# Long-endurance instrument carrier

**What and for whom**
A fixed-wing unmanned aircraft with twin booms, a pusher propeller and wheels. Research and survey crews need hours in the air with their own instruments. Multirotors land too soon, and manned flights cost too much.

**Flight**
- Span 3.6 m; assembled length up to 2.8 m
- Payload 5 kg, in a space of 200 x 150 x 150 mm, loaded from above without tools
- 3 hours at about 110 km/h
- Climb of 5 m/s at full mass; stall below 65 km/h
- Take-off mass up to 28 kg
- 18.75 kg with all equipment on board, before fuel and payload

**Loads and use**
- 4 g in pull-ups and gusts at full mass
- Landings at a sink rate of 2 m/s at full mass
- Grass and hard runways, sun and showers
- The drive can be stopped by hand from outside and by radio, each on its own

**Transport**
- No piece longer than 1.65 m when taken apart
- Two people rig it in the field with hand tools

**Volume and cost**
- 150 aircraft a year
- Airframe parts and labour up to €4,000, without propulsion and electronics
- Tooling for the whole airframe up to €30,000

**The maker**
A light joinery and plastics shop. It cannot laminate shells, and it can print nothing longer than 400 mm.

## Design

## What 28 kg asks of the wing

Full weight is 275 N. A stall below 65 km/h sets the area. A centre section of 1,300 x 410 mm, outer panels tapering to 318 mm and upturned tips give about 1.35 m². At a maximum lift coefficient of 1.3, the stall is √(2 x 203 / (1.225 x 1.3)) = 16 m/s, or 57 km/h.

At 4 g each half wing lifts 549 N, centred 0.85 m out. That bends the middle by 470 N m. The outer panel alone puts 181 N m into its joint.

## Three hours: petrol or battery

With a lift-to-drag ratio of 10, cruise takes 27.5 N x 30.6 m/s = 840 W, or about 1.3 kW at the shaft. Three hours is 3.9 kWh. At 200 Wh/kg that means over 19 kg of batteries, so electric drive is out. Petrol for the same flight is about 2.5 kg.

The climb sizes the engine. 275 N at 5 m/s plus drag is about 2 kW of thrust power, or 3.6 kW at the shaft with a propeller efficiency of 0.55. A 61 cc opposed twin gives 5.2 kW at 8,500 rpm. Its 23 x 10 inch propeller has a pitch speed of 36 m/s, above cruise.

## A wing in three pieces that carries two booms

Two half wings would be 1.8 m long and miss the transport limit. Three pieces meet it, and the joints fall outboard of the booms.

Film over open ribs would be lighter, but the booms twist the centre section. In a landing each half of the tail, about 0.85 kg, presses down with about 75 N at 9 g. That acts 1.32 m behind the spar, so each side carries 99 N m. A closed skin of 1.2 mm birch plywood takes it at 99,000 / (2 x 15,800 x 1.2) = 2.6 MPa, with its grain at 45°, against a shear strength of about 9 MPa even with the grain straight. Whether so thin a skin buckles between its ribs first has still to be worked out.

The ribs by the rear wing screws pass this on to the pod, each with 99,000 / 284 = 349 N. Above and below their lead windows only 5 and 6 mm of wood remain, which alone would see 349 N x 28 mm / 70 mm³ = 139 MPa, more than plywood bears. So a 6 mm plywood doubler backs each of these windows and leaves the leads a slot of 40 x 14 mm. The doubler alone sees 349 N x 13 mm / 350 mm³ = 13 MPa, against about 30 even across the face grain.

Bending goes into carbon strips of 20 x 3 mm, 51 mm apart: 470 / 0.051 / 60 mm² = 154 MPa. At each joint a 30 x 27 mm carbon tube slides 265 mm into each side, at 181,000 / 912 mm³ = 198 MPa. A pin takes the twist. A screwed lug and two toggle latches hold the panel on.

Each boom is a 25 x 22 mm carbon tube in a nylon pylon. The pylon is 380 mm long, within the printer's limit. The tube reaches 284 mm into it, past the rear screws, so behind them carbon and not nylon takes most of the bending. At the pylon's mouth it sees 75 N x 966 mm / 614 mm³ = 118 MPa.

## Keeping the tail out of the propeller's wake

A tailplane at boom height would sit in the slipstream. Ours joins the tops of the fins. On the ground its underside is about 720 mm up, and the propeller's tip reaches 697 mm. The fins lean inward by 18°, which brings their tops from 1,160 to 935 mm apart and shortens the tailplane. With 0.24 m² at an arm of 1.35 m, its volume coefficient is 0.64, within 2.5 m of aircraft.

## A pod without laminate

At 150 a year, injection moulds for a 1.2 m pod would eat the tooling budget. Vacuum forming needs one simple tool for each half. Pod and canopy are ASA, which stands sunlight. The cowl is PPSU, because it surrounds the exhausts. Each shell splits along its middle with 1.3° of draft, and glass tape backs the seams.

The shells fair the pod and stiffen it between the frames. Interlocking plywood frames, floors and two longerons carry most of the load, and they need no tooling. Wing and tail use the same idea: plywood ribs and webs, and leading edges and control surfaces shaped from cedar. Corners with double curves or sockets are printed in PA12.

The tank holds 6.5 litres and sits near the balance point, so the balance moves little as it empties. A bulkhead parts it from the electronics. Its bay is vented and drained. The wood in it gets two coats of petrol-proof polyurethane varnish once the frames are glued together, with the edges that the shells are bonded to left bare. Over the bulkhead, where the leads pass, about 75 mm stay open to the cabin, and petrol vapour could get through. This gap needs a cover with sealed lead holes before release; the model doesn't have it yet.

## Landing at 2 m/s

The landing brings 56 J, or 28 J for each main wheel. With about 50 mm of spring travel the peak is near 1,130 N a wheel, an estimate to be drop-tested. A carbon bow would be lighter but needs laminating. We bend one from 8 mm 7075 aluminium. At its bolts it sees 1,130 N x 290 mm / 896 mm³ = 366 MPa, against a yield of about 500.

A landing on one wheel twists the pod by 370 N m. So the gear plate, the tank floor and two 12 mm webs form a box, tenoned into the frames at both ends.

The propeller stands 113 mm off the ground, which leaves about 63 mm at full travel if the aircraft does not pitch. The nose wheel trails on sprung links and rises 21 mm.

## Moving six surfaces

The ailerons are the largest: 728 x 70 mm. With a hinge-moment coefficient of 0.25 at cruise, each needs 0.25 x 570 Pa x 0.051 m² x 0.07 m = 0.5 N m. One standard servo for each surface gives 1 N m continuously and 2 N m at stall. Servo arm and horn are both 25 mm, so the ratio is 1:1. The same servo steers the nose wheel and works the throttle, so one spare fits all eight places.

## Power and leads across the joints

Eight servos at stall draw 8 x 2.6 = 21 A, and the 6 V regulator gives 25 A. Each outlet has its own 3 A resettable fuse, so a short circuit in one lead does not take down the rest.

Tail leads run inside the wing and the booms. Keyed plugs part them at the booms and the fins' tops, and the aileron leads at the outer panels. They are mated on slack lead before the joint closes. At the pod the leads unplug from the servo board. For the boom, the slack lies coiled in the pylon's nose.

The ignition has its own 5 Ah battery, good for five hours at 1 A. An outside switch and a radio cut-off sit in series, so either stops the engine.

## Building and rigging

The frames are glued together first, with the nose leg already in its frame, and the pod halves close round them. Tank, electronics, engine, cowl and main gear follow. Wing and tail parts are built on one skin and closed with the other.

In the field the crew bolts the centre wing to the pod with four M6 screws. Then come the tail with its booms, the outer panels and the canopy. The surfaces' servos come out with their covers. The tank comes out through the cabin, once the shelf, the electronics on the cabin floor and the bulkhead are out.

## Against the brief

- **Span, length:** met, 3.6 m and 2.49 m.
- **Mass before fuel and payload:** missed. The estimate is 21.6 kg, 2.85 kg over. Plywood and aluminium are the price of not laminating. Even with the small battery named below it is 21.6 − 1.7 = 19.9 kg, and we know no cheap way to shed the rest. So we ask the buyer: is the extra mass acceptable, or should laminated shells be bought in, with their saving and price still to be worked out?
- **Payload 5 kg, take-off mass 28 kg:** met only with a smaller battery. The payload sits ahead of the balance point, so the 22 Ah battery (2.5 kg) gives way to one of 6 Ah and 0.8 kg. That leaves 28 − 24.9 = 3.1 kg, or 4.2 litres, of petrol and about 44 W for three hours; whether that power is enough is to be tested. With the large battery the payload limit is 1.5 kg.
- **Payload space:** met. The shelf is 220 x 199 mm, and 150 mm above it there is still over 220 mm of width, under a canopy with a latch and a slide bolt. The autopilot lies below it, so a camera cannot look straight down.
- **Endurance, speed, climb, stall:** to be tested; the sums above meet them.
- **4 g:** spar and joiner meet it on paper, the strips at 154 MPa against about 1,000 in compression, the tube at 198 against about 500 with most of its fibres lengthwise; glued joints are to be proof-loaded.
- **Landing:** missed. The weak spot is the propeller's clearance if the nose is held high. Before release each fin root needs a skid that keeps the blades from hitting the runway and throwing pieces, even at full spring travel and with the booms bent by the blow. The skid's length, its load on the boom and its effect on the balance have to be worked out; the model has no skids. The gear and the ribs by the rear wing screws are still to be drop-tested. There are no brakes.
- **Transport:** met. The longest piece is the pod without propeller and spinner, 1.49 m.
- **Rigging by two:** to be tested.
- **Stopping:** met, by two separate switches.
- **Runways, sun and showers:** to be tested.
- **Cost and tooling:** not costed; parts, labour and forming tools have to be priced against the €4,000 and €30,000 before release. Cut plywood, formed shells, printed corners and one outer skin for both fins serve them.

design.py (build123d, millimetres) builds the pieces and their assembly, and ends with product, the parts list, where each made piece names the folder of its shop programs. Its other words: bodies: what moves as one, the first standing still; joins: how the copies of a body hold; joints: a tree, each at 0 in the pose drawn; stops: copies that meet at the end of a range; loops: pins that close a linkage; followers: pushed along until they touch; rolls: how it runs on the floor; springs: their two ends; cables: drawn only; order: each copy with the way it comes from, and how far; show: about six seconds of the product at work; along: threaded on before the wire is fixed; yearly: how many are made in a year; spec: the ratings, loads, sizes and flows of such a product; drives: what moves each axis; tools: tool points with their payload; balances: it walks, flies, swims or balances. Part 1 of 5:

FILE: design.py
"""Twin-boom pusher UAV of 3.6 m span: pod, three-piece wing, two booms, inward-leaning fins and a tailplane."""

import functools
import math
from bisect import bisect
from collections import defaultdict
from itertools import accumulate

from build123d import *

# x runs along the span (+x is the left wing), y aft from the nose, z up from the floor.

PITCH = 4  # nose-up attitude on the wheels
SEAM = 0.15  # bond line between two skins
TRIM_R = 2.5  # inside corners of the routed trim
GLUE = 0.1  # bond line round a rib or frame
SLOT = 0.2  # play of a tenon in its slot
RIB_PLY, LIGHT_PLY, PLY, FRAME_PLY, HARD_PLY, BLOCK_PLY = 2, 3, 4, 6, 9, 12  # birch plywood

# Pod: y, half width, top, bottom, fullness of the upper and of the lower half (2 is an ellipse)
POD = ((0, 0, 398, 398, 2.1, 2.3), (12, 36, 434, 371, 2.1, 2.5), (40, 66, 470, 349, 2.1, 2.8), (100, 101, 528, 326, 2.2, 3.2),
       (200, 124, 579, 308, 2.2, 3.6), (320, 134, 598, 299, 2.2, 3.9), (480, 138, 590, 293, 2.3, 4.2), (660, 137, 574, 288, 2.6, 4.5),
       (820, 132, 562, 283, 3.3, 4.6), (885, 129, 556, 281, 3.6, 4.6), (1000, 122, 548, 277, 4, 4.6), (1260, 105, 540, 268, 4.2, 4.6))
COWL = ((1229, 107, 494, 269, 6.5, 4.6), (1260, 105, 493, 268, 5, 4.6), (1310, 104, 490, 272, 3.6, 4.2), (1360, 103, 486, 286, 2.8, 3.3),
        (1395, 100, 479, 308, 2.4, 2.7), (1420, 94, 467, 340, 2.4, 2.4), (1442, 80, 454, 357, 2.4, 2.3), (1456, 50, 444, 365, 2.2, 2.2))
POD_MID = 398  # height of the widest line
POD_END = 1225
EXHAUST_D, AIR_OUTLET_X, AIR_OUTLETS, AIR_OUTLET_D, CAP_HOLE_D = 30, 48, (1290, 1346), 44, 26  # openings in the cowl
COWL_WASHER = (7, 3, 1)  # rubber: outside, bore, thickness
KEEL = 1.3  # draft to each side of the seam in pod, canopy and cowl
POD_WALL = 1.3
TAPE, KEEL_TAPES, CANOPY_TAPE = (30, 0.4), ((0, 116), (158, POD_END)), (34, 734)  # glass tape that backs each seam of pod, canopy and cowl
INLET_Y, INLET_Z, INLET_D = 1135, 425, 88  # cooling air openings in the pod's sides
SILL_Z, SILL_SLOPE = 415, 2.5  # canopy seam: height at the nose, and rise
CANOPY_END, CANOPY_RAKE, CANOPY_CORNER = 676, 48, 25  # its rear edge: foot, slope, corner radius
CANOPY_GAP = 0.4  # to each side of the seam
CANOPY_LIFT = 60  # slope along which it comes off its two tongues
TONGUE_X, TONGUE_Y, TONGUE_W, TONGUE_L = 16, 32, 12, 13
SILL_W, DECK_END, LONGERON_START = 15, 300, 250
LATCH_Y = 628  # toggle latch on the left side
LATCH_REACH, LATCH_SCREWS_X, CATCH_SCREWS_X, LATCH_PITCH, LATCH_HOLE, LATCH_SHEET = 13.2, -12, 8, 10, 2.4, 0.8  # the catch and the screws, from the lever's pivot and the hook
BOLT_Y, BOLT_SLOT_W, BOLT_SLOT_R, BOLT_SLOT_RISE = 760, 6, 25, 21  # slide bolt on the canopy's crown
VALVE_AT, VALVE_D, BREATHER_AT, BREATHER_D = (1002, 462), 10, (903, 471), 5  # fuelling valve, and the tank bay's air hole, on the left side

# Inside the pod
FLOOR_Z, FLOOR_HALF = 315, 85
CABIN_FRAME_Y, TANK_FRAME_Y, FIREWALL_Y = 450, 728, 1070
FRAME_W, BAY_TOP = 17, 478  # width of the frames' rims, top of the tank's way
TANK_WAY, BULKHEAD_W, BULKHEAD_TOP, BULKHEAD_SCREWS = (206, 158, 26), 234, 490, (110, (380, 465))  # the tank frame's opening, and the wall that shuts it
TANK_W, TANK_L, TANK_H, TANK_R, TANK_WALL, TANK_Y = 200, 250, 150, 25, 3, 925  # 6.5 litres
NECK_D, NECK_L, PAD = 32, 14, 3
STRAP_W, STRAP_T, STRAP_SLOT = 20, 1.2, (3, 22)
TANK_STRAPS, BATTERY_STRAPS = (835, 975), (104, 262)
BATTERY, BATTERY_Y = (91, 200, 64), 190
DECK_WINDOW = (64, 128)  # under the battery: the way to the steering servo and to the screw that holds the nose leg
SHELF_W, SHELF_Y, POST_X, POST_Y, POST, RAIL_W = 220, (513, 712), 63, (528, 700), (10, 5.3, 40), 28  # payload shelf; its posts: outside, bore, length
IGNITION_PACK, IGNITION_Y, SWITCH_Y = (53, 132, 27), 331, 385
BOARD, BOARD_Y, BOARD_T, BOARD_HOLES, BOARD_SPACER = (104, 68), 400, 1.6, (95, 59), 6
OUTLETS, OUTLET_PITCH, OUTLET_Y, BOARD_INLET, BOARD_SIGNALS = 9, 8.5, 20, (-26, -24), (16, -26)  # connectors on the board
LOW_WAY, HIGH_WAY, WAY_D = (97, 326), (95, 468), 12  # hoses pass along the tank's left corners and through the firewall, leads along its right one
HOSE_D, VENT_AT, DRAIN_AT, DRAIN_D = 5, (62, 1115), (24, 1062), 6
STATIC_Y, PORT_D = 270, 4  # pressure ports for the airspeed: one in the nose, one in the left side
THRUST_Z = 405
BOX, BOX_END = 100, 1231  # engine box: width and height, rear end
TENON = 30
MOUNT_HOLES, STANDOFF_D, STANDOFF_BORE, STANDOFF_L = 66, 16, 5.5, 65  # four M5 on a square
ENGINE_L, MOUNT_T, PILOT_D = 157, 5, 10  # from the mounting face to the propeller
CARB_Y, CARB_Z, THROTTLE_ROD = 55, -60, 160
CYLINDER_STAGGER, PLUG_SEAT = 7, 83
PROP_D, PROP_PITCH, PROP_HUB, PROP_HOLES = 584, 254, 20, 29  # 23 x 10 inch
SPINNER_D, SPINNER_L, BACKPLATE, PROP_WASHER = 70, 72, 3, 4

# Wing; its own frame has y = 0 at the leading edge and z = 0 on the flat underside
SPAN = 3600
WING_Y, WING_Z = 815, 512
CHORD, TIP_CHORD = 410, 318
JOINT_X, JOINT_GAP = 650, 0.9
PANEL_L = 1067  # outer panel up to its tip
DIHEDRAL = 0.6
SKIN = 1.2  # on the centre wing, which the booms twist, its grain runs at 45 degrees
# Clark Y section, thickened to 14 %, as tangent arcs (radius, turn)
UPPER_ARCS = ((10, 52), (750, 1), (60, 12), (140, 11), (324, 14), (656, 10))  # from the leading edge; one more arc runs to the trailing edge
LOWER_ARCS = ((600, 4), (170, 7), (40, 6), (750, 1), (7, 72))  # from the flat underside forward
EDGE_THICK = 2.5
NOSE_STRIP = 12  # depth of the moulded leading edge, in whose rebates the skins are glued
NOTCH_HALF, NOTCH_Y, NOTCH_GAP = 120, 69, 0.9  # the pod's root fairing takes the middle of the leading edge
ROOT_BLEND = 15  # radius between the pod's crown and the leading edge
# Tip: distance from the panel's end, leading and trailing edge, their heights, thickness factor
TIP = ((0, 93, 410, 0, 0, 1), (22, 97, 410, 0, 1, 0.95), (42, 106, 409, 1, 6, 0.8), (58, 124, 408, 3, 17, 0.6),
       (70, 160, 406, 7, 31, 0.42), (78, 250, 404, 21, 44, 0.36), (82, 370, 402, 46, 53, 0.7))
AILERON_X, AILERON_Y, AILERON_Z = (336, 1064), 340, 10  # ends on the panel; hinge line
AILERON_HINGES = (360, 585, 810, 1035)
AILERON_BAY = (430, 230)  # middle of the servo cover
WING_LATCH_X, WING_LATCHES = 643, (64, 356)  # two toggle latches over each joint
# Inside the wing
SPAR_U = 0.31  # share of the chord
CENTRE_CAP, PANEL_CAP = (20, 3), (12, 2)  # carbon strips
SPAR_WEB, SPAR_TENON_Z, WEB_HOLES = FRAME_PLY, 25, (300, 1040, 38)  # lightening holes in the panels' webs: from, to, pitch
REAR_SPAR = 8
BOLT_RIB_X, ROOT_RIB_X, CENTRE_RIBS, SLEEVE_RIBS = 80, 123, (220, 310), (400, 512.5)
WALL_TENON = 24  # joins the wall that the pod hangs on to the four ribs behind it
PANEL_RIBS = (125, 250, 375, 490, 680, 875, 1066)
JOINER_D, JOINER_Y, JOINER_Z, JOINER_L, SLEEVE_D, SLEEVE_L = 30, 103, 26.5, 530, 32, 265  # carbon tube 30 x 27, and the glass sleeve that is sold to match it
BOX_WEB_Y = 82  # each end of a sleeve lies in a block that is glued between the spar and a second web ahead of it
PIN_D, PIN_Y, PIN_Z, PIN_L, PIN_OUT = 8, 304, 18, 145, 16  # the locating pin passes over the pylon plate
LUG_Y, LUG_Z, LUG_R = 168, -8, 7
LOOM_Y, LOOM_Z, LOOM_WAY = 250, 20, (40, 14)  # the leads come in through the middle of the notch and the spar
PLUG, SOCKET, SOCKET_FLANGE, PLUG_WAY = (10, 8, 10), (12.6, 10.6, 12), (16, 12.6, 1.5), (20, 15)  # six-pole connector, and the window that its plug passes
FRONT_BOLT_X, FRONT_BOLT_Z = 60, 26
REAR_BOLT_X, REAR_BOLT_Y, REAR_BOLT_WELL = 70, 353, 14  # screw and washer go in through the upper skin

# Booms and tail, in the wing's frame
BOOM_X, BOOM_Z, BOOM_D, BOOM_BORE = 580, -19, 25, 22
BOOM_Y = (200, 1440)  # its mouth lies just behind the leads' hole
SOCKET_D = 31
PYLON_Y = (104, 484)
FLANGE_W, FLANGE_T, FLANGE_END = 54, 6, 400
FLANGE_POCKET, FLANGE_RIM, FLANGE_PAD = 3.4, 3, 36  # it is pocketed from above, but for one pad that takes in both pairs of screws
PYLON_BOLT_X, PYLON_BOLTS, CROSS_BOLT_Y, PYLON_LEAD_Y = 20.5, (152, 310), 345, 182
PLATE_RIM, PLATE_BARS = 12, (32, 50)  # the plate over a pylon: its side rims, and its bars for the front and the rear screws
TAIL_Y, TAIL_Z, TAIL_CHORD, TAIL_HALF = 1383, 328, 270, 448
FIN_LEAN, FIN_SWEEP = 18, 7
FIN_H = (TAIL_Z - BOOM_Z) / math.cos(math.radians(FIN_LEAN))
CORNER_X = BOOM_X - FIN_H * math.sin(math.radians(FIN_LEAN))
FIN_PANEL = (22, 324)  # skinned part, down the leading edge from the corner
FIN_SOCKET = (1330, 1470, 1595)  # mouth, start and end of its taper
TAIL_THICK, TAIL_FLAT, TAIL_BLEND, TAIL_TAPER = 24, 160, 110, 11
TAIL_ARCS = ((3, 50), (15, 21), (70, 11))  # from the leading edge; one more arc runs into the flat side
TAIL_SKIN, TAIL_STRIP, TAIL_CAP = 0.8, 9, (10, 1)  # skin, depth of the moulded leading edge, carbon strips
TAIL_HINGE_Y, TAIL_SPAR_Y, TAIL_BAY_Y = 200, 74, 121
ELEVATOR_X, ELEVATOR_CUT, ELEVATOR_BAY_X = (1.5, 443), 24, 255
ELEVATOR_HINGES, RUDDER_HINGES = (45, 165, 395), (40, 150, 290)
RUDDER_X, RUDDER_BAY_X = (2, 321), 222
TAIL_RIBS, FIN_RIBS = (70, 205, 305), (95, 175)
TAIL_SCREWS, TAIL_LEAD_Y = (50, 155), 105
TAIL_VENT_X, TAIL_VENT_Y, TAIL_VENT = 48, 172, (22, 7)  # two slots under the middle of the tailplane
PRINT_WALL, SPIGOT = 1.5, 10

# Control surfaces and their servos
HINGE_GAP, BEVEL, SURFACE_EDGE, HINGE_D, HINGE_L = 3.5, 6, 1.6, 4.7, 22
ARM = 25  # radius of servo arms, horns and levers
ARM_Z, ARM_T, BALL_Z, BALL_D = 14, 3, 23, 7  # along the servo's output, from under its ears
SERVO_L, SERVO_W, SERVO_UP, SERVO_DOWN, SERVO_AXIS = 40.4, 20, 10, 26.7, 10.1  # standard servo case
SERVO_EARS, SERVO_EAR_T, SERVO_HOLES = 54.5, 2.5, (49.5, 10)
COVER, COVER_T, COVER_SCREWS, COVER_SHIFT = (62, 72), 1.5, (54, 64), 4
BLOCK = (9, 20, 15)
HORN_SLOT, HORN_FLOOR = (9, 35), 3

# Landing gear
LEG_Y, LEG_RAKE, LEG_D = 135, 7, 20
LEG_PIVOT, LEG_FOOT, FOOT_CHAMFER, STOP_RISE = 177, 7, 4, 7  # pivot under the belly; foot under the pivot; stop pin over it
STEM_D, STEM_PLAY, BUSH_GRIP, BUSH_PROUD = 14, 0.15, 0.09, 1
COLLAR_D, COLLAR_Z, COLLAR_NECK, BUSH_D = 30, (-7, -3), 22, 18
STEER_BLOCK, STEER_BLOCK_Z, STEER_SCREWS, STEER_TAP = (45, 25, 50), 8, (32, (17, 34)), 15
STEER_ARM_T, STEER_ROD, STEM_TAP, ARM_PIN = 6, 80, 12, (2, 10, 4.6)  # the pin that turns the leg with its arm: across, long, off the axis
LINK_ANGLE, LINK_TRAVEL, LINK_UP, LINK_DOWN, LINK_W, LINK_T, LINK_PLAY = 28, 24, 58, 93, 20, 4, 0.3
FORK_TOP, FORK_HALF, FORK_R, RIVET_AT = 7, 26, 4, 17
BRIDGE = 11.5  # the fork's bridge under the pivot
SPRING_D, SPRING_WIRE, SPRING_COILS, SPRING_FREE, HOOK_D, HOOK_Y, HOOK_Z = 16, 3, 26, 104, 5, -19, -25
SPACER_D, SPACER_GROOVE = 10, (7, 4)
NOSE_TYRE, NOSE_HUB = (110, 36), 48
MAIN_TYRE, MAIN_HUB, MAIN_AXLE_D = (124, 38), 76, 8
TREAD_GROOVES, TREAD_ANGLE = 36, 40  # the main tyres' diamond tread
BOW_Y, BOW_T, BOW_W, BOW_END_W, BOW_SLOPE = 1052, 8, 95, 38, 2
BOW_FLAT, BOW_R, BOW_TURN, BOW_STRAIGHT = 156, (126, 236), 62, 8  # inside radii
BOW_BOLTS, BOW_SPACER, GEAR_PLATE_HALF = (76, 56), (15, 5.3, 4), 59  # spacers pass the skin: outside, bore, length
GEAR_TENON, GEAR_FRONT_TENON, GEAR_REAR_TENON = BOW_BOLTS[1] / 4, 8, 20  # of the gear webs: in plate and tank floor, in the wing frame, in the firewall


def sin(degrees):
    return math.sin(math.radians(degrees))


def cos(degrees):
    return math.cos(math.radians(degrees))


def tan(degrees):
    return math.tan(math.radians(degrees))


def frame(origin, x=(1, 0, 0), z=(0, 0, 1)):
    return Plane(origin, x_dir=x, z_dir=z).location


def point(place, x=0, y=0, z=0):
    return (place * Pos(x, y, z)).position


def way(place, x=0, y=0, z=0):
    return point(place, x, y, z) - place.position


def sided(place, side, flip="X"):
    """A place on the left (side 1), or its like on the right (side -1) for a piece that is symmetric along its own axis "flip", or mirrored along it."""
    if side > 0:
        return place
    origin, x, z = (Vector(-v.X, v.Y, v.Z) for v in (place.position, way(place, x=-1 if flip == "X" else 1), way(place, z=-1 if flip == "Z" else 1)))
    return frame(origin, x, z)


BASE = (Align.CENTER, Align.CENTER, Align.MIN)
ACROSS = frame((0, 0, 0), (0, 1, 0), (1, 0, 0))  # a flat piece that stands like a rib: its x aft, its y up
UPRIGHT = frame((0, 0, 0), (1, 0, 0), (0, -1, 0))  # a flat piece that stands like a frame: its x to the left, its y up
WING = Location((0, WING_Y, WING_Z), (-PITCH, 0, 0))
PANEL = WING * Location((JOINT_X + JOINT_GAP, 0, 0), (0, -DIHEDRAL, 0))
TAIL = WING * Pos(0, TAIL_Y, TAIL_Z)
FIN_IN_WING = Pos(CORNER_X, TAIL_Y, TAIL_Z) * Rot(0, 90 - FIN_LEAN, 0) * Rot(0, 0, -FIN_SWEEP)  # x down its leading edge, z outward
FIN = WING * FIN_IN_WING
SILL = Location((0, 0, SILL_Z), (SILL_SLOPE, 0, 0))
LEG = Location((0, LEG_Y, NOSE_TYRE[0] / 2 + LINK_DOWN * cos(LINK_ANGLE - LEG_RAKE) + LEG_PIVOT * cos(LEG_RAKE)), (-LEG_RAKE, 0, 0))
LINK = LEG * Location((0, 0, -LEG_PIVOT), (LINK_ANGLE, 0, 0))
ENGINE = Pos(0, BOX_END + HARD_PLY + STANDOFF_L, THRUST_Z)


# Outer shapes of the pod and the cowl

@functools.cache
def tangents(rows):
    rates = [[(v - u) / (math.sqrt(b[0]) - math.sqrt(a[0])) for u, v in zip(a, b)] for a, b in zip(rows, rows[1:])]
    return [rates[0], *([2 * p * q / (p + q) if p * q > 0 else 0 for p, q in zip(a, b)] for a, b in zip(rates, rates[1:])), rates[-1]]


def faired(rows, y):
    """The row at y, on curves through the given rows that never overshoot; they run over the root of y, which rounds the nose."""
    k = min(max(bisect([r[0] for r in rows], y) - 1, 0), len(rows) - 2)
    step = math.sqrt(rows[k + 1][0]) - math.sqrt(rows[k][0])
    t = (math.sqrt(max(y, 0)) - math.sqrt(rows[k][0])) / step
    return [(1 + 2 * t) * (1 - t) ** 2 * a + t * (1 - t) ** 2 * step * p + t * t * (3 - 2 * t) * b + t * t * (t - 1) * step * q
            for a, b, p, q in zip(rows[k], rows[k + 1], *tangents(rows)[k:k + 2])][1:]


@functools.cache
def hull(rows, y, wall=0):
    """Half width, height above and below the widest line, and fullness at y, one wall inside the skin."""
    near = [(faired(rows, y - wall * sin(a)), wall * cos(a)) for a in (range(-90, 91, 6) if wall else [0])]
    half = min(r[0] - d for r, d in near)
    fullness = [-1 / math.log2(2 ** (-1 / power) + (2 ** (-1 / power) - cos(45)) * wall / max(half, 5 * wall, 1)) for power in faired(rows, y)[3:]]  # keeps the wall even at the corners
    return (half, min(r[1] - POD_MID - d for r, d in near), min(POD_MID - r[2] - d for r, d in near), *fullness)


def outside(p, wall=0, rows=POD):
    """Positive outside the hull, negative inside."""
    half, above, below, upper, lower = hull(rows, round(p.Y, 2), wall)
    if min(half, above, below) <= 0:
        return 1
    high, power = (above, upper) if p.Z > POD_MID else (below, lower)
    high -= min(abs(p.X), half) * tan(KEEL)
    return (abs(p.X / half) ** power + abs((p.Z - POD_MID) / high) ** power) ** (1 / power) - 1


def reach(start, toward, wall=0, rows=POD):
    """How far it is from a point inside the hull to its skin."""
    near, far = 0, 400
    for _ in range(17):
        middle = (near + far) / 2
        near, far = (near, middle) if outside(Vector(start) + Vector(toward) * middle, wall, rows) > 0 else (middle, far)
    return near


def on_hull(start, toward, rows=POD, x=(0, 1, 0)):
    """The frame on the skin where a line from inside meets it: z outward, x as near to the given way as it can lie."""
    p = Vector(start) + Vector(toward) * reach(start, toward, 0, rows)
    normal = Vector(*(outside(p + Vector(d), 0, rows) - outside(p - Vector(d), 0, rows) for d in ((1, 0, 0), (0, 1, 0), (0, 0, 1)))).normalized()
    return frame(p, Vector(x) - normal * normal.dot(Vector(x)), normal)


def hull_ring(rows, y, wall, count=22):
    half, above, below, upper, lower = hull(rows, y, wall)
    fine = []
    for a in (k / 2 - 90 for k in range(361)):
        high, power = (above, upper) if a > 0 else (below, lower)
        r = (abs(cos(a)) ** power + abs(sin(a)) ** power) ** (-1 / power)
        fine.append(Vector(half * r * cos(a), y, POD_MID + (high - half * r * cos(a) * tan(KEEL)) * r * sin(a)))
    run = [0, *accumulate((b - a).length for a, b in zip(fine, fine[1:]))]
    spots = [(bisect(run, s := run[-1] * k / count) - 1, s) for k in range(count)]
    left = [fine[i] + (fine[i + 1] - fine[i]) * ((s - run[i]) / (run[i + 1] - run[i])) for i, s in spots] + fine[-1:]
    right = [Vector(-p.X, y, p.Z) for p in left[::-1]]
    return Wire([Edge.make_spline(points, parameters=list(range(len(points)))) for points in (left, right)])


@functools.cache
def pod_body(wall=0):
    runs = [4 + 32 * k for k in range(43)]
    return Solid.make_loft([hull_ring(POD, wall + s - 90 * (1 - math.exp(-s / 90)), wall) for s in runs])


@functools.cache
def cowl_body(wall=0):
    front, back = COWL[0][0] - (wall and 6), COWL[-1][0] + (wall and 1)
    return Solid.make_loft([hull_ring(COWL, front + (back - front) * sin(84 * k / 29) / sin(84), wall) for k in range(30)])


def frame_outline(place, thick, inset=0):
    """The sketch of a flat frame of that thickness that stands across the pod and is bonded to its skin."""
    middle = Plane(place).to_local_coords(Vector(0, place.position.Y, POD_MID)).Y
    half = []
    for a in range(-90, 91, 5):
        r = min(reach(point(place, 0, middle, face), way(place, cos(a), sin(a)), POD_WALL + GLUE + inset) for face in (-thick / 2, thick / 2))
        half.append((r * cos(a), middle + r * sin(a)))
    with BuildSketch() as outline:
        with BuildLine():
            Spline(*half, *((-x, y) for x, y in half[-2::-1]))
        make_face()
    return outline.sketch


def deck_outline(place, thick, stations, inset=0):
    """The sketch of a flat deck of that thickness that reaches from skin to skin."""
    edge = [(min(reach(point(place, 0, y, face), (1, 0, 0), POD_WALL + GLUE + inset) for face in (-thick / 2, thick / 2)), y) for y in stations]
    with BuildSketch() as outline:
        with BuildLine():
            for side in (1, -1):
                Spline(*((side * x, y) for x, y in edge))
            for x, y in (edge[0], edge[-1]):
                Line((-x, y), (x, y))
        make_face()
    return outline.sketch


def sill_z(y):
    return SILL_Z + y * tan(SILL_SLOPE)


def saddle_z(y):
    return WING_Z - (y - WING_Y) * tan(PITCH)


def canopy_edge_y(z):
    return CANOPY_END + (z - sill_z(CANOPY_END)) / tan(CANOPY_RAKE)


# Sections of the wing and the tail

def tangent_arcs(start, heading, turns):
    """Arcs that turn clockwise one after the other, each as (centre, radius, first heading, last heading)."""
    arcs, at = [], Vector(start)
    for radius, turn in turns:
        arcs.append((at - Vector(-sin(heading), cos(heading)) * radius, radius, heading, heading - turn))
        at, heading = on_arc(arcs[-1], 1), heading - turn
    return arcs


def on_arc(arc, share, inset=0):
    centre, radius, first, last = arc
    heading = first + (last - first) * share
    return centre + Vector(-sin(heading), cos(heading)) * (radius - inset)


NOSE = on_arc(tangent_arcs((0, 0), 180, LOWER_ARCS)[-1], 1)  # the leading edge, seen from where the underside turns flat


@functools.cache
def wing_arcs(chord, upper):
    """One side of the aerofoil; a smaller chord shrinks it towards the trailing edge."""
    if upper:
        arcs = tangent_arcs((0, NOSE.Y + SEAM), 90, UPPER_ARCS)
        rest = Vector(CHORD, EDGE_THICK) - on_arc(arcs[-1], 1)
        turn = 2 * (arcs[-1][3] - math.degrees(math.atan2(rest.Y, rest.X)))
        arcs += tangent_arcs(on_arc(arcs[-1], 1), arcs[-1][3], [(rest.length / 2 / sin(turn / 2), turn)])
    else:
        arcs = tangent_arcs((-NOSE.X, 0), 180, LOWER_ARCS)
    edge, share = Vector(CHORD, 0), chord / CHORD
    return [(edge + (centre - edge) * share, radius * share, first, last) for centre, radius, first, last in arcs]


def wing_z(chord, y, inset=SKIN + GLUE):
    """Height of the upper side at y, inset from the skin."""
    centre, radius, *_ = next(arc for arc in wing_arcs(chord, True) if on_arc(arc, 1, inset).X >= y)
    return centre.Y + math.sqrt((radius - inset) ** 2 - (y - centre.X) ** 2)


def wing_floor(chord, y):
    """Height of the lower skin's inside at y, where it has begun to rise to the nose."""
    centre, radius, *_ = wing_arcs(chord, False)[0]
    return centre.Y - math.sqrt((radius - FLOOR) ** 2 - max(centre.X - y, 0) ** 2)


def panel_chord(x):
    return CHORD + (TIP_CHORD - CHORD) * x / PANEL_L


def draw_arcs(arcs, inset, side=1):
    return [Edge.make_three_point_arc(*((p.X, side * p.Y) for p in (on_arc(arc, share, inset) for share in (0, 0.5, 1)))) for arc in arcs]


def wing_outline(chord, inset=0, end=CHORD - 8, start=None):
    """The aerofoil, drawn with its chord along x, inset from the skin and cut off at "start" and "end"."""
    upper, lower = (draw_arcs(wing_arcs(chord, side), inset) for side in (True, False))
    with BuildSketch() as outline:
        with BuildLine():
            add(lower + upper)
            Line(lower[-1] @ 1, upper[0] @ 0)
            Polyline(upper[-1] @ 1, ((upper[-1] @ 1).X, -5), (end + 1, -5), (end + 1, inset), lower[0] @ 0)
        make_face()
        with Locations((end, 0)):
            Rectangle(CHORD, 200, align=(Align.MIN, Align.CENTER), mode=Mode.SUBTRACT)
        if start:
            with Locations((start, 0)):
                Rectangle(CHORD, 200, align=(Align.MAX, Align.CENTER), mode=Mode.SUBTRACT)
    return outline.sketch.face()


def skin_arcs(upper, chord=CHORD):
    """The arcs that a skin covers: all but the nose."""
    return wing_arcs(chord, True)[1:] if upper else wing_arcs(chord, False)[:-1]


def skin_edge(upper):
    """Where a skin starts on the leading edge, and the way aft from there."""
    arc = skin_arcs(upper)[0 if upper else -1]
    heading = arc[2] if upper else arc[3] - 180
    return on_arc(arc, 0 if upper else 1), Vector(cos(heading), sin(heading))


def on_wing(x, y, chord=lambda x: CHORD):
    """The frame on the upper skin, with x along the span."""
    at, outward, aft = (Vector(u, v, wing_z(chord(u), v, 0)) for u, v in ((x, y), (x + 0.1, y), (x, y + 0.1)))
    return frame(at, outward - at, (outward - at).cross(aft - at))


def skin_outline(upper):
    outer, inner = (draw_arcs(skin_arcs(upper), inset) for inset in (0, SKIN))
    with BuildSketch() as outline:
        with BuildLine():
            add(outer + inner)
            Line(outer[-1] @ 1, inner[-1] @ 1)
            Polyline(outer[0] @ 0, *(() if upper else ((CHORD, 0), (CHORD, SKIN))), inner[0] @ 0)
        make_face()
    return outline.sketch


APEX = Vector(PANEL_L * CHORD / (CHORD - TIP_CHORD), CHORD, 0)  # where all the straight lines of an outer panel meet


def tapered_skin(upper, over):
    """An outer panel's skin as a chain of cones about the apex, longer at each end by "over"."""
    arcs = wing_arcs(CHORD, upper)
    lines = [(Vector(0, p.X, p.Y) - APEX).normalized() for p in [on_arc(arcs[0], 0)] + [on_arc(arc, 1) for arc in arcs]]
    normal = Vector(0, 0, 1).cross(lines[0]).normalized() if upper else Vector(0, 0, -1)
    near, far = APEX.X - PANEL_L - over - 5, APEX.X + over + 25
    strips = []
    if not upper:
        flat = Wire.make_polygon([APEX + line * run for line, run in ((lines[0], near), (lines[0], far), (Vector(-1, 0, 0), far), (Vector(-1, 0, 0), near))])
        strips.append(Solid.extrude(Face(flat), (0, 0, SKIN)))
    for first, last in zip(lines, lines[1:]):
        axis = (first * normal.dot(last) + normal * (1 - first.dot(last))).normalized()
        a, b = (line - axis * axis.dot(line) for line in (first, last))
        axis = axis if a.cross(b).dot(axis) > 0 else -axis
        wall = Wire.make_polygon([APEX + first * run - normal * depth for run, depth in ((near, 0), (far, 0), (far, SKIN), (near, SKIN))])
        strips.append(Solid.revolve(Face(wall), a.get_angle(b), Axis(APEX, axis)))
        normal = normal.rotate(Axis((0, 0, 0), axis), a.get_angle(b))
    strips.pop(0 if upper else -1)
    return strips[0].fuse(*strips[1:], glue=True, tol=1e-4)


def nose_line():
    """The frame of an outer panel's leading edge, which keeps its section: x runs along the line where the two skins would meet."""
    (a, u), (b, v) = skin_edge(True), skin_edge(False)
    meet = a + u * ((b - a).cross(v).Z / u.cross(v).Z)
    root = Vector(0, meet.X, meet.Y)
    along = (APEX - root).normalized()
    return frame(root, along, along.cross(Vector(0, 1, 0))) * Pos(-root)


PANEL_NOSE = nose_line()


def rib_start(x=0):
    """Where a rib starts, behind the leading edge, that far out on a panel."""
    return point(PANEL_NOSE, x / way(PANEL_NOSE, x=1).X, NOSE_STRIP, NOSE.Y).Y + 2 * SLOT


def spar_y(chord):
    return CHORD - chord * (1 - SPAR_U)


def spar_top(chord, cap):
    return min(wing_z(chord, spar_y(chord) + side * cap[0] / 2) for side in (-1, 1))


TAIL_END = TAIL_HINGE_Y - HINGE_GAP
WING_END = AILERON_Y - HINGE_GAP
FLOOR = SKIN + GLUE / 2  # where spars and plates lie on the lower skin


def tail_half(y, inset=0):
    """Half the thickness of fin and tailplane on the taper ahead of the hinge."""
    r = TAIL_BLEND - inset
    return TAIL_THICK / 2 - inset - r * (1 - cos(TAIL_TAPER)) - (y - TAIL_FLAT - r * sin(TAIL_TAPER)) * tan(TAIL_TAPER)


def tail_side(side, inset=0, end=TAIL_END):
    """One side of the section of fin and tailplane, from the leading edge to "end", drawn with its chord along x."""
    nose = tangent_arcs((0, 0), 90, TAIL_ARCS)
    at, heading = on_arc(nose[-1], 1), nose[-1][3]
    nose += tangent_arcs(at, heading, [((TAIL_THICK / 2 - at.Y) / (1 - cos(heading)), heading)])
    front, back = draw_arcs(nose, inset, side), draw_arcs(tangent_arcs((TAIL_FLAT, TAIL_THICK / 2), 0, [(TAIL_BLEND, TAIL_TAPER)]), inset, side)
    return [*front, Edge.make_line(front[-1] @ 1, back[0] @ 0), *back, Edge.make_line(back[0] @ 1, (end, side * tail_half(end, inset)))]


def tail_outline(inset=0, end=TAIL_END, start=None):
    with BuildSketch() as outline:
        with BuildLine():
            add(tail_side(1, inset, end) + tail_side(-1, inset, end))
            Line((end, tail_half(end, inset)), (end, -tail_half(end, inset)))
        make_face()
        if start:
            Rectangle(2 * start, TAIL_THICK, mode=Mode.SUBTRACT)
    return outline.sketch.face()


def tail_section(place, inset=0, end=TAIL_END, start=None):
    return place * ACROSS * tail_outline(inset, end, start)


def nose_strip(outer, inner, depth):
    """The section of a moulded leading edge. outer: its nose, as edges from the upper skin round to the lower; inner: the floors of the two rebates, from the front aft."""
    with BuildSketch() as section:
        with BuildLine():
            add(outer + inner[0] + inner[1])
            Line(outer[0] @ 0, inner[0][0] @ 0)
            Line(outer[-1] @ 1, inner[1][0] @ 0)
            Line(inner[0][-1] @ 1, inner[1][-1] @ 1)
        make_face()
        with Locations((depth, 0)):
            Rectangle(100, 200, align=(Align.MIN, Align.CENTER), mode=Mode.SUBTRACT)
    return section.sketch


def backward(arc):
    return Edge.make_three_point_arc(arc @ 1, arc @ 0.5, arc @ 0)


def wing_strip():
    (upper,), (lower,) = draw_arcs(wing_arcs(CHORD, True)[:1], 0), draw_arcs(wing_arcs(CHORD, False)[-1:], 0)
    floors = draw_arcs([skin_arcs(True)[0], skin_arcs(False)[-1]], SKIN + GLUE)
    return nose_strip([backward(upper), Edge.make_line(upper @ 0, lower @ 1), backward(lower)], (floors[:1], [backward(floors[1])]), NOSE_STRIP)


def tail_strip():
    return nose_strip([backward(tail_side(1)[0]), tail_side(-1)[0]], [tail_side(side, TAIL_SKIN + GLUE)[1:3] for side in (1, -1)], TAIL_STRIP)


# Pod, canopy, root fairing and cowl

def pod_cut_outs():
    """The side outline of what is trimmed off the pod's halves: canopy opening, wing saddle and cooling opening."""
    foot, shoulder = sill_z(CANOPY_END) - CANOPY_GAP, saddle_z(740) - SEAM
    with BuildSketch() as cuts:
        Polygon((-20, sill_z(-20) - CANOPY_GAP), (CANOPY_END, foot), (canopy_edge_y(shoulder + CANOPY_GAP), shoulder), (POD_END + 60, saddle_z(POD_END + 60) - SEAM),
                (POD_END + 60, 650), (-20, 650), align=None)
        fillet(cuts.vertices().sort_by_distance((CANOPY_END, foot))[0], CANOPY_CORNER)
        with Locations((INLET_Y + 60, INLET_Z)):
            SlotCenterToCenter(120, INLET_D)
    return cuts.sketch


LEVER_PIVOT, BAIL_PIVOT = (Pos(x, 0, z) * Rot(-90, 0, 0) for x, z in ((0, 5), (-4, 3.6)))  # the bail pulls under the lever's pivot, which holds the lever shut
LEVER_W, BAIL_W, BAIL_WIRE, LEVER_SWING, BAIL_SWING = 9.4, 15, 1.8, 130, 160
BAIL_SEAT = Vector(BAIL_WIRE / 2, 0, BAIL_PIVOT.position.Z)  # on the catch plate
BAIL_L = LATCH_REACH + BAIL_SEAT.X - BAIL_PIVOT.position.X


def canopy_catch(run):
    return on_hull(point(LATCH, run, 0, -20), way(LATCH, z=1), x=way(LATCH, x=1)) * Pos(-CATCH_SCREWS_X, 0, 0)


def latch_screws(place):
    return [place * Pos(LATCH_SCREWS_X + side * LATCH_PITCH / 2, 0, 0) for side in (1, -1)]


def catch_screws(place):
    return [place * Pos(CATCH_SCREWS_X, side * LATCH_PITCH / 2, 0) for side in (1, -1)]


BOW = frame((0, BOW_Y, POD_MID - hull(POD, BOW_Y - BOW_W / 2)[2] - BOW_W / 2 * tan(BOW_SLOPE) - GLUE), (1, 0, 0), (0, sin(BOW_SLOPE), cos(BOW_SLOPE)))  # its rear edge, on the belly
BOW_HOLES = [(BOW_BOLTS[0] / 2, -BOW_W / 2 + side * BOW_BOLTS[1] / 2) for side in (-1, 1)]
LATCH = on_hull((0, LATCH_Y, sill_z(LATCH_Y) - 21.2), (1, 0, 0), x=way(SILL, z=1)) * Pos(-LATCH_SCREWS_X, 0, 0)
CATCH = canopy_catch(LATCH_REACH + CATCH_SCREWS_X)
CATCH = canopy_catch(LATCH_REACH + CATCH_SCREWS_X + BAIL_L - (point(CATCH, *BAIL_SEAT) - point(LATCH * BAIL_PIVOT)).length)  # the skin curves away under the bail
LATCH_SCREWS, CATCH_SCREWS = latch_screws(LATCH), catch_screws(CATCH)
SWITCH = on_hull((0, SWITCH_Y, POD_MID), (cos(35), 0, -sin(35)))  # on the right side
VALVE, BREATHER = (on_hull((0, *at), (1, 0, 0)) for at in (VALVE_AT, BREATHER_AT))
PITOT, STATIC = Pos(0, 0, POD_MID) * UPRIGHT, on_hull((0, STATIC_Y, POD_MID), (1, 0, 0))
SLIDE_BOLT = on_hull((0, BOLT_Y, POD_MID), (0, 0, 1))
COWL_SCREWS = [on_hull((0, POD_END + 16, 350), (1, 0, 0), COWL), on_hull((40, POD_END + 16, POD_MID), (0, 0, -1), COWL)]
EXHAUST_X, EXHAUST_Z = 56, THRUST_Z - 46
VENT, DRAIN = (on_hull((*at, POD_MID), (0, 0, -1)) for at in (VENT_AT, DRAIN_AT))


def pod_holes(left):
    """Place and diameter of each hole in a half of the pod, as on the left one."""
    holes = [(LEG * Rot(180, 0, 0), COLLAR_NECK + 1), (PITOT, PORT_D + GLUE), (DRAIN, DRAIN_D), *((BOW * Pos(x, y, 0) * Rot(180, 0, 0), BOW_SPACER[0] + 1) for x, y in BOW_HOLES)]
    if not left:
        return holes + [(SWITCH, 6.2)]
    return holes + [(VALVE, VALVE_D + SLOT), (BREATHER, BREATHER_D), (VENT, HOSE_D + 0.5), (STATIC, PORT_D + GLUE), *((place, LATCH_HOLE) for place in LATCH_SCREWS)]


@functools.cache
def pod_skin():
    """The pod's skin in one, open at its tail."""
    with BuildPart() as keep:
        with Locations((0, POD_END, POD_MID)):
            Box(400, 2 * POD_END, 600, align=(Align.CENTER, Align.MAX, Align.CENTER))
    return (pod_body() & keep.part) - pod_body(POD_WALL)


def pod_half(left):
    with BuildPart() as half:
        add(pod_skin())
        with Locations((SEAM / 2, POD_END / 2, POD_MID)):
            Box(200, POD_END + 40, 500, align=(Align.MIN, Align.CENTER, Align.CENTER), mode=Mode.INTERSECT)
        with BuildSketch(Plane.YZ):
            add(pod_cut_outs())
        extrude(amount=200, mode=Mode.SUBTRACT)
        for place, d in pod_holes(left):
            with Locations(place):
                Cylinder(d / 2, 16, mode=Mode.SUBTRACT)
    return half.part


def make_pod_left():
    return pod_half(True)


def make_pod_right():
    return mirror(pod_half(False), Plane.YZ)


def seam_tape(body, ends, side):
    """Lies inside the crown's seam (side 1) or the keel's (side -1), between two places along the pod."""
    with BuildPart() as tape:
        add(body(POD_WALL))
        with Locations((0, sum(ends) / 2, POD_MID + side * 160)):
            Box(TAPE[0], ends[1] - ends[0], 300, mode=Mode.INTERSECT)
        add(body(POD_WALL + TAPE[1]), mode=Mode.SUBTRACT)
    return tape.part


def make_nose_tape():
    return seam_tape(pod_body, KEEL_TAPES[0], -1)


def make_keel_tape():
    return seam_tape(pod_body, KEEL_TAPES[1], -1)


def make_canopy_tape():
    return seam_tape(pod_body, CANOPY_TAPE, 1)


CANOPY_FOOT = (CANOPY_END, sill_z(CANOPY_END) + CANOPY_GAP)


def canopy_side():
    with BuildSketch() as side:
        Polygon((-20, sill_z(-20) + CANOPY_GAP), CANOPY_FOOT, (canopy_edge_y(650 - CANOPY_GAP), 650), (-20, 650), align=None)
        fillet(side.vertices().sort_by_distance(CANOPY_FOOT)[0], CANOPY_CORNER)
    return side.sketch


BOLT_SLOT = SLIDE_BOLT * Pos(0, 0, BOLT_SLOT_RISE)  # middle of the slitting cutter


def canopy_half(left):
    """The canopy is formed in two halves like the pod, and bonded along its crown"""
    with BuildPart() as half:
        add(pod_skin())
        with BuildSketch(Plane.YZ.offset(SEAM / 2)):
            add(canopy_side())
        extrude(amount=200, mode=Mode.INTERSECT)
        with Locations(Pos(BOLT_SLOT.position) * ACROSS):
            Cylinder(BOLT_SLOT_R, BOLT_SLOT_W, mode=Mode.SUBTRACT)
        if left:
            with Locations(*CATCH_SCREWS):
                Cylinder(LATCH_HOLE / 2, 10, mode=Mode.SUBTRACT)
    return half.part


def make_canopy_left():
    return canopy_half(True)


def make_canopy_right():
    return mirror(canopy_half(False), Plane.YZ)


def wing_nose(half, inset):
    return Solid.extrude(Pos(-half, 0, 0) * ACROSS * wing_outline(CHORD, inset, 140), (2 * half, 0, 0))


def root_crown():
    """The pod's crown with the leading edge blended into it, in the wing's frame."""
    arcs = wing_arcs(CHORD, False) + wing_arcs(CHORD, True)[:5]
    with BuildPart() as crown:
        with BuildSketch(Plane.YZ):
            with BuildLine():
                nose = Spline(*(on_arc(arc, k / 3) for arc in arcs for k in range(3)), on_arc(arcs[-1], 1))
                Line(nose @ 1, nose @ 0)
            make_face()
        extrude(amount=NOTCH_HALF + 40, both=True)
        add(WING.inverse() * pod_body())
        with Locations((0, NOTCH_Y + 30, -30)):
            Box(400, 300, 150, align=(Align.CENTER, Align.MAX, Align.MIN), mode=Mode.INTERSECT)
        fillet(crown.edges().filter_by(lambda edge: edge.is_interior and abs(edge.center().X) > 1), ROOT_BLEND)
    return crown.part


def make_root_fairing():
    """The pod's crown between canopy and wing, with the two stubs of the leading edge; in the wing's frame."""
    half = NOTCH_HALF - NOTCH_GAP
    raked = Plane((0, CANOPY_END, sill_z(CANOPY_END) - CANOPY_GAP), z_dir=(0, sin(CANOPY_RAKE), -cos(CANOPY_RAKE)))
    with BuildPart() as keep:
        with Locations((0, NOTCH_Y - NOTCH_GAP, 0)):
            Box(2 * half, 250, 120, align=(Align.CENTER, Align.MAX, Align.MIN))
        split(bisect_by=Plane(WING.inverse() * raked.location))
    with BuildPart() as block:
        with Locations((BOLT_THROW + 18, 0, 0.6)):
            Box(16, 20, 9, align=(Align.CENTER, Align.CENTER, Align.MAX))
        with Locations(Pos(0, 0, 1 - BOLT_DROP) * Rot(0, 90, 0)):
            Cylinder(BOLT_D / 2 + 0.4, 100, mode=Mode.SUBTRACT)
    keeper = WING.inverse() * BOLT * block.part  # takes the canopy's slide bolt
    with BuildPart() as fairing:
        add(root_crown() & keep.part)
        add(WING.inverse() * pod_body(POD_WALL), mode=Mode.SUBTRACT)
        add(wing_nose(half - POD_WALL, POD_WALL), mode=Mode.SUBTRACT)
        add(keeper & keep.part)
    return fairing.part


EXHAUST = Pos(EXHAUST_X, 1425, EXHAUST_Z) * Rot(-90, 0, 0)
AIR_OUT = [on_hull((AIR_OUTLET_X, y, POD_MID), (0, 0, -1), COWL) for y in AIR_OUTLETS]
SPARK_PLUGS = {side: ENGINE * Pos(side * PLUG_SEAT, CARB_Y + side * CYLINDER_STAGGER, 0) * Rot(0, side * 90, 0) for side in (1, -1)}


def cowl_half(side):
    with BuildPart() as cowl:
        add(cowl_body())
        with Locations((SEAM / 2, POD_END, POD_MID)):
            Box(200, 600, 400, align=(Align.MIN, Align.CENTER, Align.CENTER), mode=Mode.INTERSECT)
        add(cowl_body(POD_WALL), mode=Mode.SUBTRACT)
        with Locations(EXHAUST):
            Cylinder(EXHAUST_D / 2, 70, mode=Mode.SUBTRACT)
        with Locations(*AIR_OUT):
            Cylinder(AIR_OUTLET_D / 2, 24, mode=Mode.SUBTRACT)
        with Locations(sided(SPARK_PLUGS[side], side)):
            Cylinder(CAP_HOLE_D / 2, 40, align=BASE, mode=Mode.SUBTRACT)  # for the spark plug's spanner and cap
        with Locations(*COWL_SCREWS):
            Cylinder(3.2 / 2, 8, mode=Mode.SUBTRACT)
    return cowl.part


def make_cowl_left():
    return cowl_half(1)


def make_cowl_right():
    return mirror(cowl_half(-1), Plane.YZ)


COWL_TAPE = (COWL[0][0] + 1, COWL[-1][0] - 6)


def make_cowl_crown_tape():
    return seam_tape(cowl_body, COWL_TAPE, 1)


def make_cowl_keel_tape():
    return seam_tape(cowl_body, COWL_TAPE, -1)


# Wing skins, tips and ailerons

WING_LEVERS = [on_wing(WING_LATCH_X, y) for y in WING_LATCHES]
WING_HOOKS = [point(PANEL.inverse() * WING * place, LATCH_REACH) for place in WING_LEVERS]
WING_CATCHES = [on_wing(hook.X - GLUE / 2, hook.Y, panel_chord) for hook in WING_HOOKS]
CENTRE_SCREWS = [sided(screw, side) for side in (1, -1) for place in WING_LEVERS for screw in latch_screws(place)]
PANEL_SCREWS = [screw for place in WING_CATCHES for screw in catch_screws(place)]


def cover_opening(x, y):
    with BuildSketch() as opening:
        with Locations((x, y)):
            RectangleRounded(COVER[0] + 0.6, COVER[1] + 0.6, 3.3)
    return opening.sketch


def centre_cut_outs(upper):
    with BuildSketch() as cuts:
        with Locations((0, NOTCH_Y - 50)):
            RectangleRounded(2 * NOTCH_HALF, 100, TRIM_R)
        with Locations((REAR_BOLT_X, REAR_BOLT_Y), (-REAR_BOLT_X, REAR_BOLT_Y)):
            Circle(REAR_BOLT_WELL / 2 if upper else 3.5)
        for side in () if upper else (1, -1):
            with Locations((side * BOOM_X, PYLON_LEAD_Y)):
                Circle(8)
            with Locations(*((side * BOOM_X + x, y) for x in (-PYLON_BOLT_X, PYLON_BOLT_X) for y in PYLON_BOLTS)):
                Circle(3.5)
            with Locations((side * JOINT_X, LUG_Y)):
                RectangleRounded(2 * PLY + 6, 2 * LUG_R + 7, TRIM_R)
    return cuts.sketch


def centre_skin(upper):
    with BuildPart() as skin:
        with BuildSketch(Plane.YZ.offset(GLUE - JOINT_X)):
            add(skin_outline(upper))
        extrude(amount=2 * (JOINT_X - GLUE))
        extrude(centre_cut_outs(upper), 80, both=True, mode=Mode.SUBTRACT)
        if upper:
            with Locations(*CENTRE_SCREWS):
                Cylinder(LATCH_HOLE / 2, 6, mode=Mode.SUBTRACT)
    return skin.part


def make_centre_upper_skin():
    return centre_skin(True)

def make_centre_lower_skin():
    return centre_skin(False)


def panel_cut_outs(upper):
    with BuildSketch() as cuts:
        with Locations((AILERON_X[0] - 2, WING_END)):
            RectangleRounded(PANEL_L, 120, TRIM_R, align=Align.MIN)
        if not upper:
            add(cover_opening(*AILERON_BAY))
            with Locations((-JOINT_GAP, LUG_Y)):
                RectangleRounded(2 * PLY + 6, 2 * LUG_R + 7, TRIM_R)
    return cuts.sketch


def panel_skin(upper):
    edge, aft = skin_edge(upper)
    with BuildPart() as skin:
        add(tapered_skin(upper, 0))
        split(bisect_by=Plane(PANEL_NOSE * frame((0, edge.X, edge.Y), z=(0, aft.X, aft.Y))).offset(SEAM))
        Box(PANEL_L - SEAM, 3 * CHORD, 200, align=(Align.MIN, Align.CENTER, Align.CENTER), mode=Mode.INTERSECT)
        extrude(panel_cut_outs(upper), 80, both=True, mode=Mode.SUBTRACT)
        if upper:
            with Locations(*PANEL_SCREWS):
                Cylinder(LATCH_HOLE / 2, 6, mode=Mode.SUBTRACT)
    return skin.part


def make_left_upper_skin():
    return panel_skin(True)


def make_left_lower_skin():
    return panel_skin(False)


def make_right_upper_skin():
    return mirror(panel_skin(True), Plane.YZ)


def make_right_lower_skin():
    return mirror(panel_skin(False), Plane.YZ)


def moulding(section, length):
    with BuildPart() as strip:
        extrude(Plane.YZ * section, length / 2, dir=(1, 0, 0), both=True)
    return strip.part


CENTRE_NOSE_L = JOINT_X - GLUE - NOTCH_HALF
NOSE_ENDS = [Plane(PANEL_NOSE.inverse() * frame((x, 0, 0), (0, 1, 0), (inward, 0, 0))) for x, inward in ((0, 1), (PANEL_L - SEAM, -1))]


def make_centre_leading_edge():
    return moulding(wing_strip(), CENTRE_NOSE_L)


def make_left_leading_edge():
    with BuildPart() as strip:
        add(moulding(wing_strip(), 3 * PANEL_L))
        for end in NOSE_ENDS:
            split(bisect_by=end)
    return strip.part


def make_right_leading_edge():
    return mirror(make_left_leading_edge(), Plane.YZ)


def tip_section(row, inset=0):
    """The aerofoil thinned about its chord, and turned up towards the trailing edge."""
    x, front, back, front_z, back_z, factor = row
    chord = back - front

    def sides(chord, inset):
        upper, nose = ([on_arc(arcs[0], 0, inset)] + [on_arc(arc, k / 3, inset) for arc in arcs for k in (1, 2, 3)] for arcs in (wing_arcs(chord, True), wing_arcs(chord, False)))
        upper = upper[:-1] + [on_arc(wing_arcs(chord, True)[-1], 0.85 if inset else 1, inset)]
        return upper, nose[::-1] + [nose[0] + Vector((upper[-1].X - nose[0].X) * k / 6, 0) for k in range(1, 7)]

    def swept(p):
        u = 1 - (CHORD - p.X) / chord
        middle = NOSE.Y * chord / CHORD * (1 - u)
        return Vector(x, p.X - CHORD + back, middle + (p.Y - middle) * factor + front_z * (1 - u) + back_z * u + 3 * (1 - min(chord / TIP_CHORD, 1)) * (p.Y > middle) * u)
    upper, lower = (Edge.make_spline([swept(p) for p in line], parameters=[0, *accumulate((b - a).length for a, b in zip(root, root[1:]))])
                    for line, root in zip(sides(chord, inset / factor), sides(CHORD, 0)))
    return Wire([upper, Edge.make_line(upper @ 1, lower @ 1), lower, Edge.make_line(lower @ 0, upper @ 0)])


TIP_PEGS = ((150, 20), (270, 15))


def make_left_tip():
    numbered = tuple((k * k, *row) for k, row in enumerate(TIP, 1))
    rows = [faired(numbered, (1 + k / 3) ** 2) for k in range(3 * len(TIP) - 2)]
    with BuildPart() as tip:
        add(Solid.make_loft([tip_section(row) for row in rows]))
        add(Solid.make_loft([tip_section(row, PRINT_WALL) for row in ((2, *rows[0][1:]), *rows[1:11])]), mode=Mode.SUBTRACT)
        with BuildSketch(Plane.YZ):
            with Locations((210, 19)):
                SlotOverall(70, 20)  # lets the powder out
        extrude(amount=4, mode=Mode.SUBTRACT)
        with BuildSketch(Plane.YZ):
            with Locations(*TIP_PEGS):
                Circle(3.9)
        extrude(amount=-5)
    return tip.part


def make_right_tip():
    return mirror(make_left_tip(), Plane.YZ)


def surface_section(aileron):
    if aileron:
        chord, low, high = CHORD - AILERON_Y, -AILERON_Z, wing_z(panel_chord(sum(AILERON_X) / 2), AILERON_Y + BEVEL, 0) - AILERON_Z
        return [(0, 0), (BEVEL, low), (chord, low), (chord, low + SURFACE_EDGE + 0.6), (BEVEL, high)]
    chord, high = TAIL_CHORD - TAIL_HINGE_Y, tail_half(TAIL_END) - 0.3
    return [(0, 0), (BEVEL, -high), (chord, -SURFACE_EDGE / 2), (chord, SURFACE_EDGE / 2), (BEVEL, high)]


def surface_back(aileron):
    """The frame on a surface's upper flank, with z into the wood; the horn's slot ends just short of it."""
    (y0, z0), (y1, z1) = surface_section(aileron)[:2:-1]
    slope = math.degrees(math.atan2(z1 - z0, y1 - y0))
    return Location((0, y0, z0), (slope, 0, 0)) * Rot(0, 180, 0)


def horn_slot_y(aileron):
    return sum(HORN_SLOT) / 2 - (1 if aileron else BEVEL)


def horn_x(bay_x):
    return bay_x + COVER_SHIFT + ARM_Z + ARM_T / 2


# Each surface: aileron section or not, its ends on the hinge line, their mitres, its hinges and its servo
SURFACES = {"aileron": (True, AILERON_X, (0, 0), AILERON_HINGES, AILERON_BAY[0]),
            "elevator": (False, ELEVATOR_X, (0, -ELEVATOR_CUT), ELEVATOR_HINGES, ELEVATOR_BAY_X),
            "rudder": (False, RUDDER_X, (-FIN_SWEEP, -FIN_SWEEP), RUDDER_HINGES, RUDDER_BAY_X)}


def surface(kind):
    aileron, ends, mitres, hinges, bay_x = SURFACES[kind]
    with BuildPart() as strip:
        with BuildSketch(Plane.YZ.offset(ends[0] - 40)):
            Polygon(*surface_section(aileron), align=None)
        extrude(amount=ends[1] - ends[0] + 80)
        for x, mitre, side in zip(ends, mitres, (1, -1)):
            split(bisect_by=Plane((x, 0, 0), z_dir=(side, -side * tan(mitre), 0)))
        with BuildSketch(Plane.XZ):
            with Locations(*((x, 0) for x in hinges)):
                Circle(HINGE_D / 2 + 0.05)
        extrude(amount=-HINGE_L - 2, mode=Mode.SUBTRACT)
        with BuildSketch(Plane(surface_back(aileron)).offset(HORN_FLOOR)):
            with Locations((-horn_x(bay_x), horn_slot_y(aileron))):
                SlotOverall(HORN_SLOT[1] - HORN_SLOT[0], ARM_T + SLOT, rotation=90)
        extrude(amount=25, mode=Mode.SUBTRACT)
    return strip.part


def make_left_aileron():
    return surface("aileron")


def make_right_aileron():
    return mirror(surface("aileron"), Plane.YZ)


def make_left_elevator():
    return surface("elevator")


def make_right_elevator():
    return mirror(surface("elevator"), Plane.YZ)


def make_left_rudder():
    return surface("rudder")


def make_right_rudder():
    return mirror(surface("rudder"), Plane.YZ)


# Pylons, booms, fins and tailplane

def make_pylon():
    """Carries a boom under the wing; x = 0 on the boom, else in the wing's frame."""
    r, front = SOCKET_D / 2, PYLON_Y[0] + SOCKET_D / 2 + 3
    with BuildPart() as pylon:
        with BuildSketch():
            with Locations((0, (PYLON_Y[0] + FLANGE_END) / 2)):
                RectangleRounded(FLANGE_W, FLANGE_END - PYLON_Y[0], 18)
        extrude(amount=-FLANGE_T)
        with BuildSketch(Plane.XY.offset(-FLANGE_T)):
            with Locations((0, (front + FLANGE_END - 14) / 2)):
                SlotCenterToCenter(FLANGE_END - 14 - front, 24, rotation=90)
        extrude(amount=BOOM_Z + FLANGE_T)
        with BuildSketch(Plane.XY.offset(BOOM_Z)):
            with BuildLine():
                RadiusArc((0, front - r), (r, front), -r)
                Polyline((r, front), (r, PYLON_Y[1] - 10), (r - 1.2, PYLON_Y[1]), (0, PYLON_Y[1]), (0, front - r))
            make_face()
        revolve(axis=Axis((0, 0, BOOM_Z), (0, 1, 0)))
        with BuildSketch():
            with Locations((0, (PYLON_Y[0] + FLANGE_END) / 2)):
                RectangleRounded(FLANGE_W - 2 * FLANGE_RIM, FLANGE_END - PYLON_Y[0] - 2 * FLANGE_RIM, 18 - FLANGE_RIM)
            with Locations((0, sum(PYLON_BOLTS) / 2)):
                Rectangle(FLANGE_W, PYLON_BOLTS[1] - PYLON_BOLTS[0] + FLANGE_PAD, mode=Mode.SUBTRACT)
        extrude(amount=-FLANGE_POCKET, mode=Mode.SUBTRACT)
        with Locations(Pos(0, CROSS_BOLT_Y, BOOM_Z) * ACROSS):
            Cylinder(5, SOCKET_D + 2)
            Cylinder(4.3 / 2, SOCKET_D + 2, mode=Mode.SUBTRACT)
        bore = BOOM_D / 2 + 0.15
        with BuildSketch(Plane.XY.offset(BOOM_Z)):
            Polygon((0, front), (bore, front), (bore, BOOM_Y[0] - 3), (0, BOOM_Y[0] - 3), align=None)
            Polygon((0, BOOM_Y[0]), (bore, BOOM_Y[0]), (bore, PYLON_Y[1] - 0.6), (bore + 0.6, PYLON_Y[1]), (0, PYLON_Y[1]), align=None)
        revolve(axis=Axis((0, 0, BOOM_Z), (0, 1, 0)), mode=Mode.SUBTRACT)
        with Locations(Pos(0, BOOM_Y[0], BOOM_Z) * UPRIGHT):
            Cylinder(BOOM_BORE / 2, 14, mode=Mode.SUBTRACT)  # the tail leads' plug is drawn out through here on its coiled lead
        with BuildSketch():
            with Locations((0, PYLON_LEAD_Y)):
                Circle(8)
        extrude(amount=BOOM_Z, mode=Mode.SUBTRACT)
        with Locations(*((x, y) for x in (-PYLON_BOLT_X, PYLON_BOLT_X) for y in PYLON_BOLTS)):
            Hole(4.5 / 2, FLANGE_T)
    return pylon.part


def tube(outer, inner, length):
    with BuildPart() as stock:
        Cylinder(outer / 2, length, align=BASE)
        Cylinder(inner / 2, length, align=BASE, mode=Mode.SUBTRACT)
    return stock.part


def make_boom():
    with BuildPart() as boom:
        add(tube(BOOM_D, BOOM_BORE, BOOM_Y[1] - BOOM_Y[0]))
        with Locations(Pos(0, 0, CROSS_BOLT_Y - BOOM_Y[0]) * ACROSS):
            Cylinder(4.3 / 2, BOOM_D + 2, mode=Mode.SUBTRACT)  # drilled through the pylon
    return boom.part


def make_socket_holder():
    """Holds the tail leads' socket in the boom's mouth"""
    with BuildPart() as holder:
        Cylinder(BOOM_BORE / 2 - GLUE, SOCKET[2], align=(Align.CENTER, Align.CENTER, Align.MAX))
        chamfer(holder.edges().filter_by(GeomType.CIRCLE), 0.5)
        Box(SOCKET[0] + SLOT, SOCKET[1] + SLOT, 2 * SOCKET[2], mode=Mode.SUBTRACT)
    return holder.part


def tail_cut_outs(bays, vents=()):
    with BuildSketch() as cuts:
        for x in bays:
            add(cover_opening(x, TAIL_BAY_Y))
        for x in vents:
            with Locations((x, TAIL_VENT_Y)):
                SlotOverall(*TAIL_VENT, rotation=90)
    return cuts.sketch


TAILPLANE_OPENINGS = ((-ELEVATOR_BAY_X, ELEVATOR_BAY_X), (-TAIL_VENT_X, TAIL_VENT_X))


def tail_skin(x0, x1, side, cuts=None):
    outer, inner = (tail_side(side, inset)[1:] for inset in (0, TAIL_SKIN))
    with BuildPart() as skin:
        with BuildSketch(Plane.YZ.offset(x0)):
            with BuildLine():
                add(outer + inner)
                Line(outer[0] @ 0, inner[0] @ 0)
                Line(outer[-1] @ 1, inner[-1] @ 1)
            make_face()
        extrude(amount=x1 - x0, dir=(1, 0, 0))
        if cuts:
            extrude(cuts, TAIL_THICK, both=True, mode=Mode.SUBTRACT)
    return skin.part


FIN_HALF = (FIN_PANEL[1] - FIN_PANEL[0]) / 2
FIN_MIDDLE = Pos(sum(FIN_PANEL) / 2, 0, 0)


def make_tailplane_upper_skin():
    return tail_skin(-TAIL_HALF + SEAM, TAIL_HALF - SEAM, 1)


def make_tailplane_lower_skin():
    return tail_skin(-TAIL_HALF + SEAM, TAIL_HALF - SEAM, -1, tail_cut_outs(*TAILPLANE_OPENINGS))


def make_fin_outer_skin():
    return tail_skin(-FIN_HALF + SEAM, FIN_HALF - SEAM, 1)


def make_left_fin_inner_skin():
    return tail_skin(FIN_PANEL[0] + SEAM, FIN_PANEL[1] - SEAM, -1, tail_cut_outs([RUDDER_BAY_X]))


def make_right_fin_inner_skin():
    return mirror(make_left_fin_inner_skin(), Plane.YZ)


def make_tailplane_leading_edge():
    return moulding(tail_strip(), 2 * (TAIL_HALF - SEAM))


def make_fin_leading_edge():
    return moulding(tail_strip(), 2 * (FIN_HALF - SEAM))


def fin_spigot(x, toward):
    """The end of a fin's root or cap that is bonded into the skins, in the wing's frame: the plug, and the room inside it."""
    place, axis = FIN_IN_WING * Pos(x - 3 * toward, 0, 0), way(FIN_IN_WING, x=toward)
    start, end = TAIL_STRIP + SLOT, TAIL_END - REAR_SPAR - SLOT
    plug = Solid.extrude(tail_section(place, TAIL_SKIN + GLUE, end, start), axis * (SPIGOT + 3))
    return plug, Solid.extrude(tail_section(place * Pos(-toward, 0, 0), TAIL_SKIN + GLUE + PRINT_WALL, end - PRINT_WALL, start + PRINT_WALL), axis * (SPIGOT + 5))
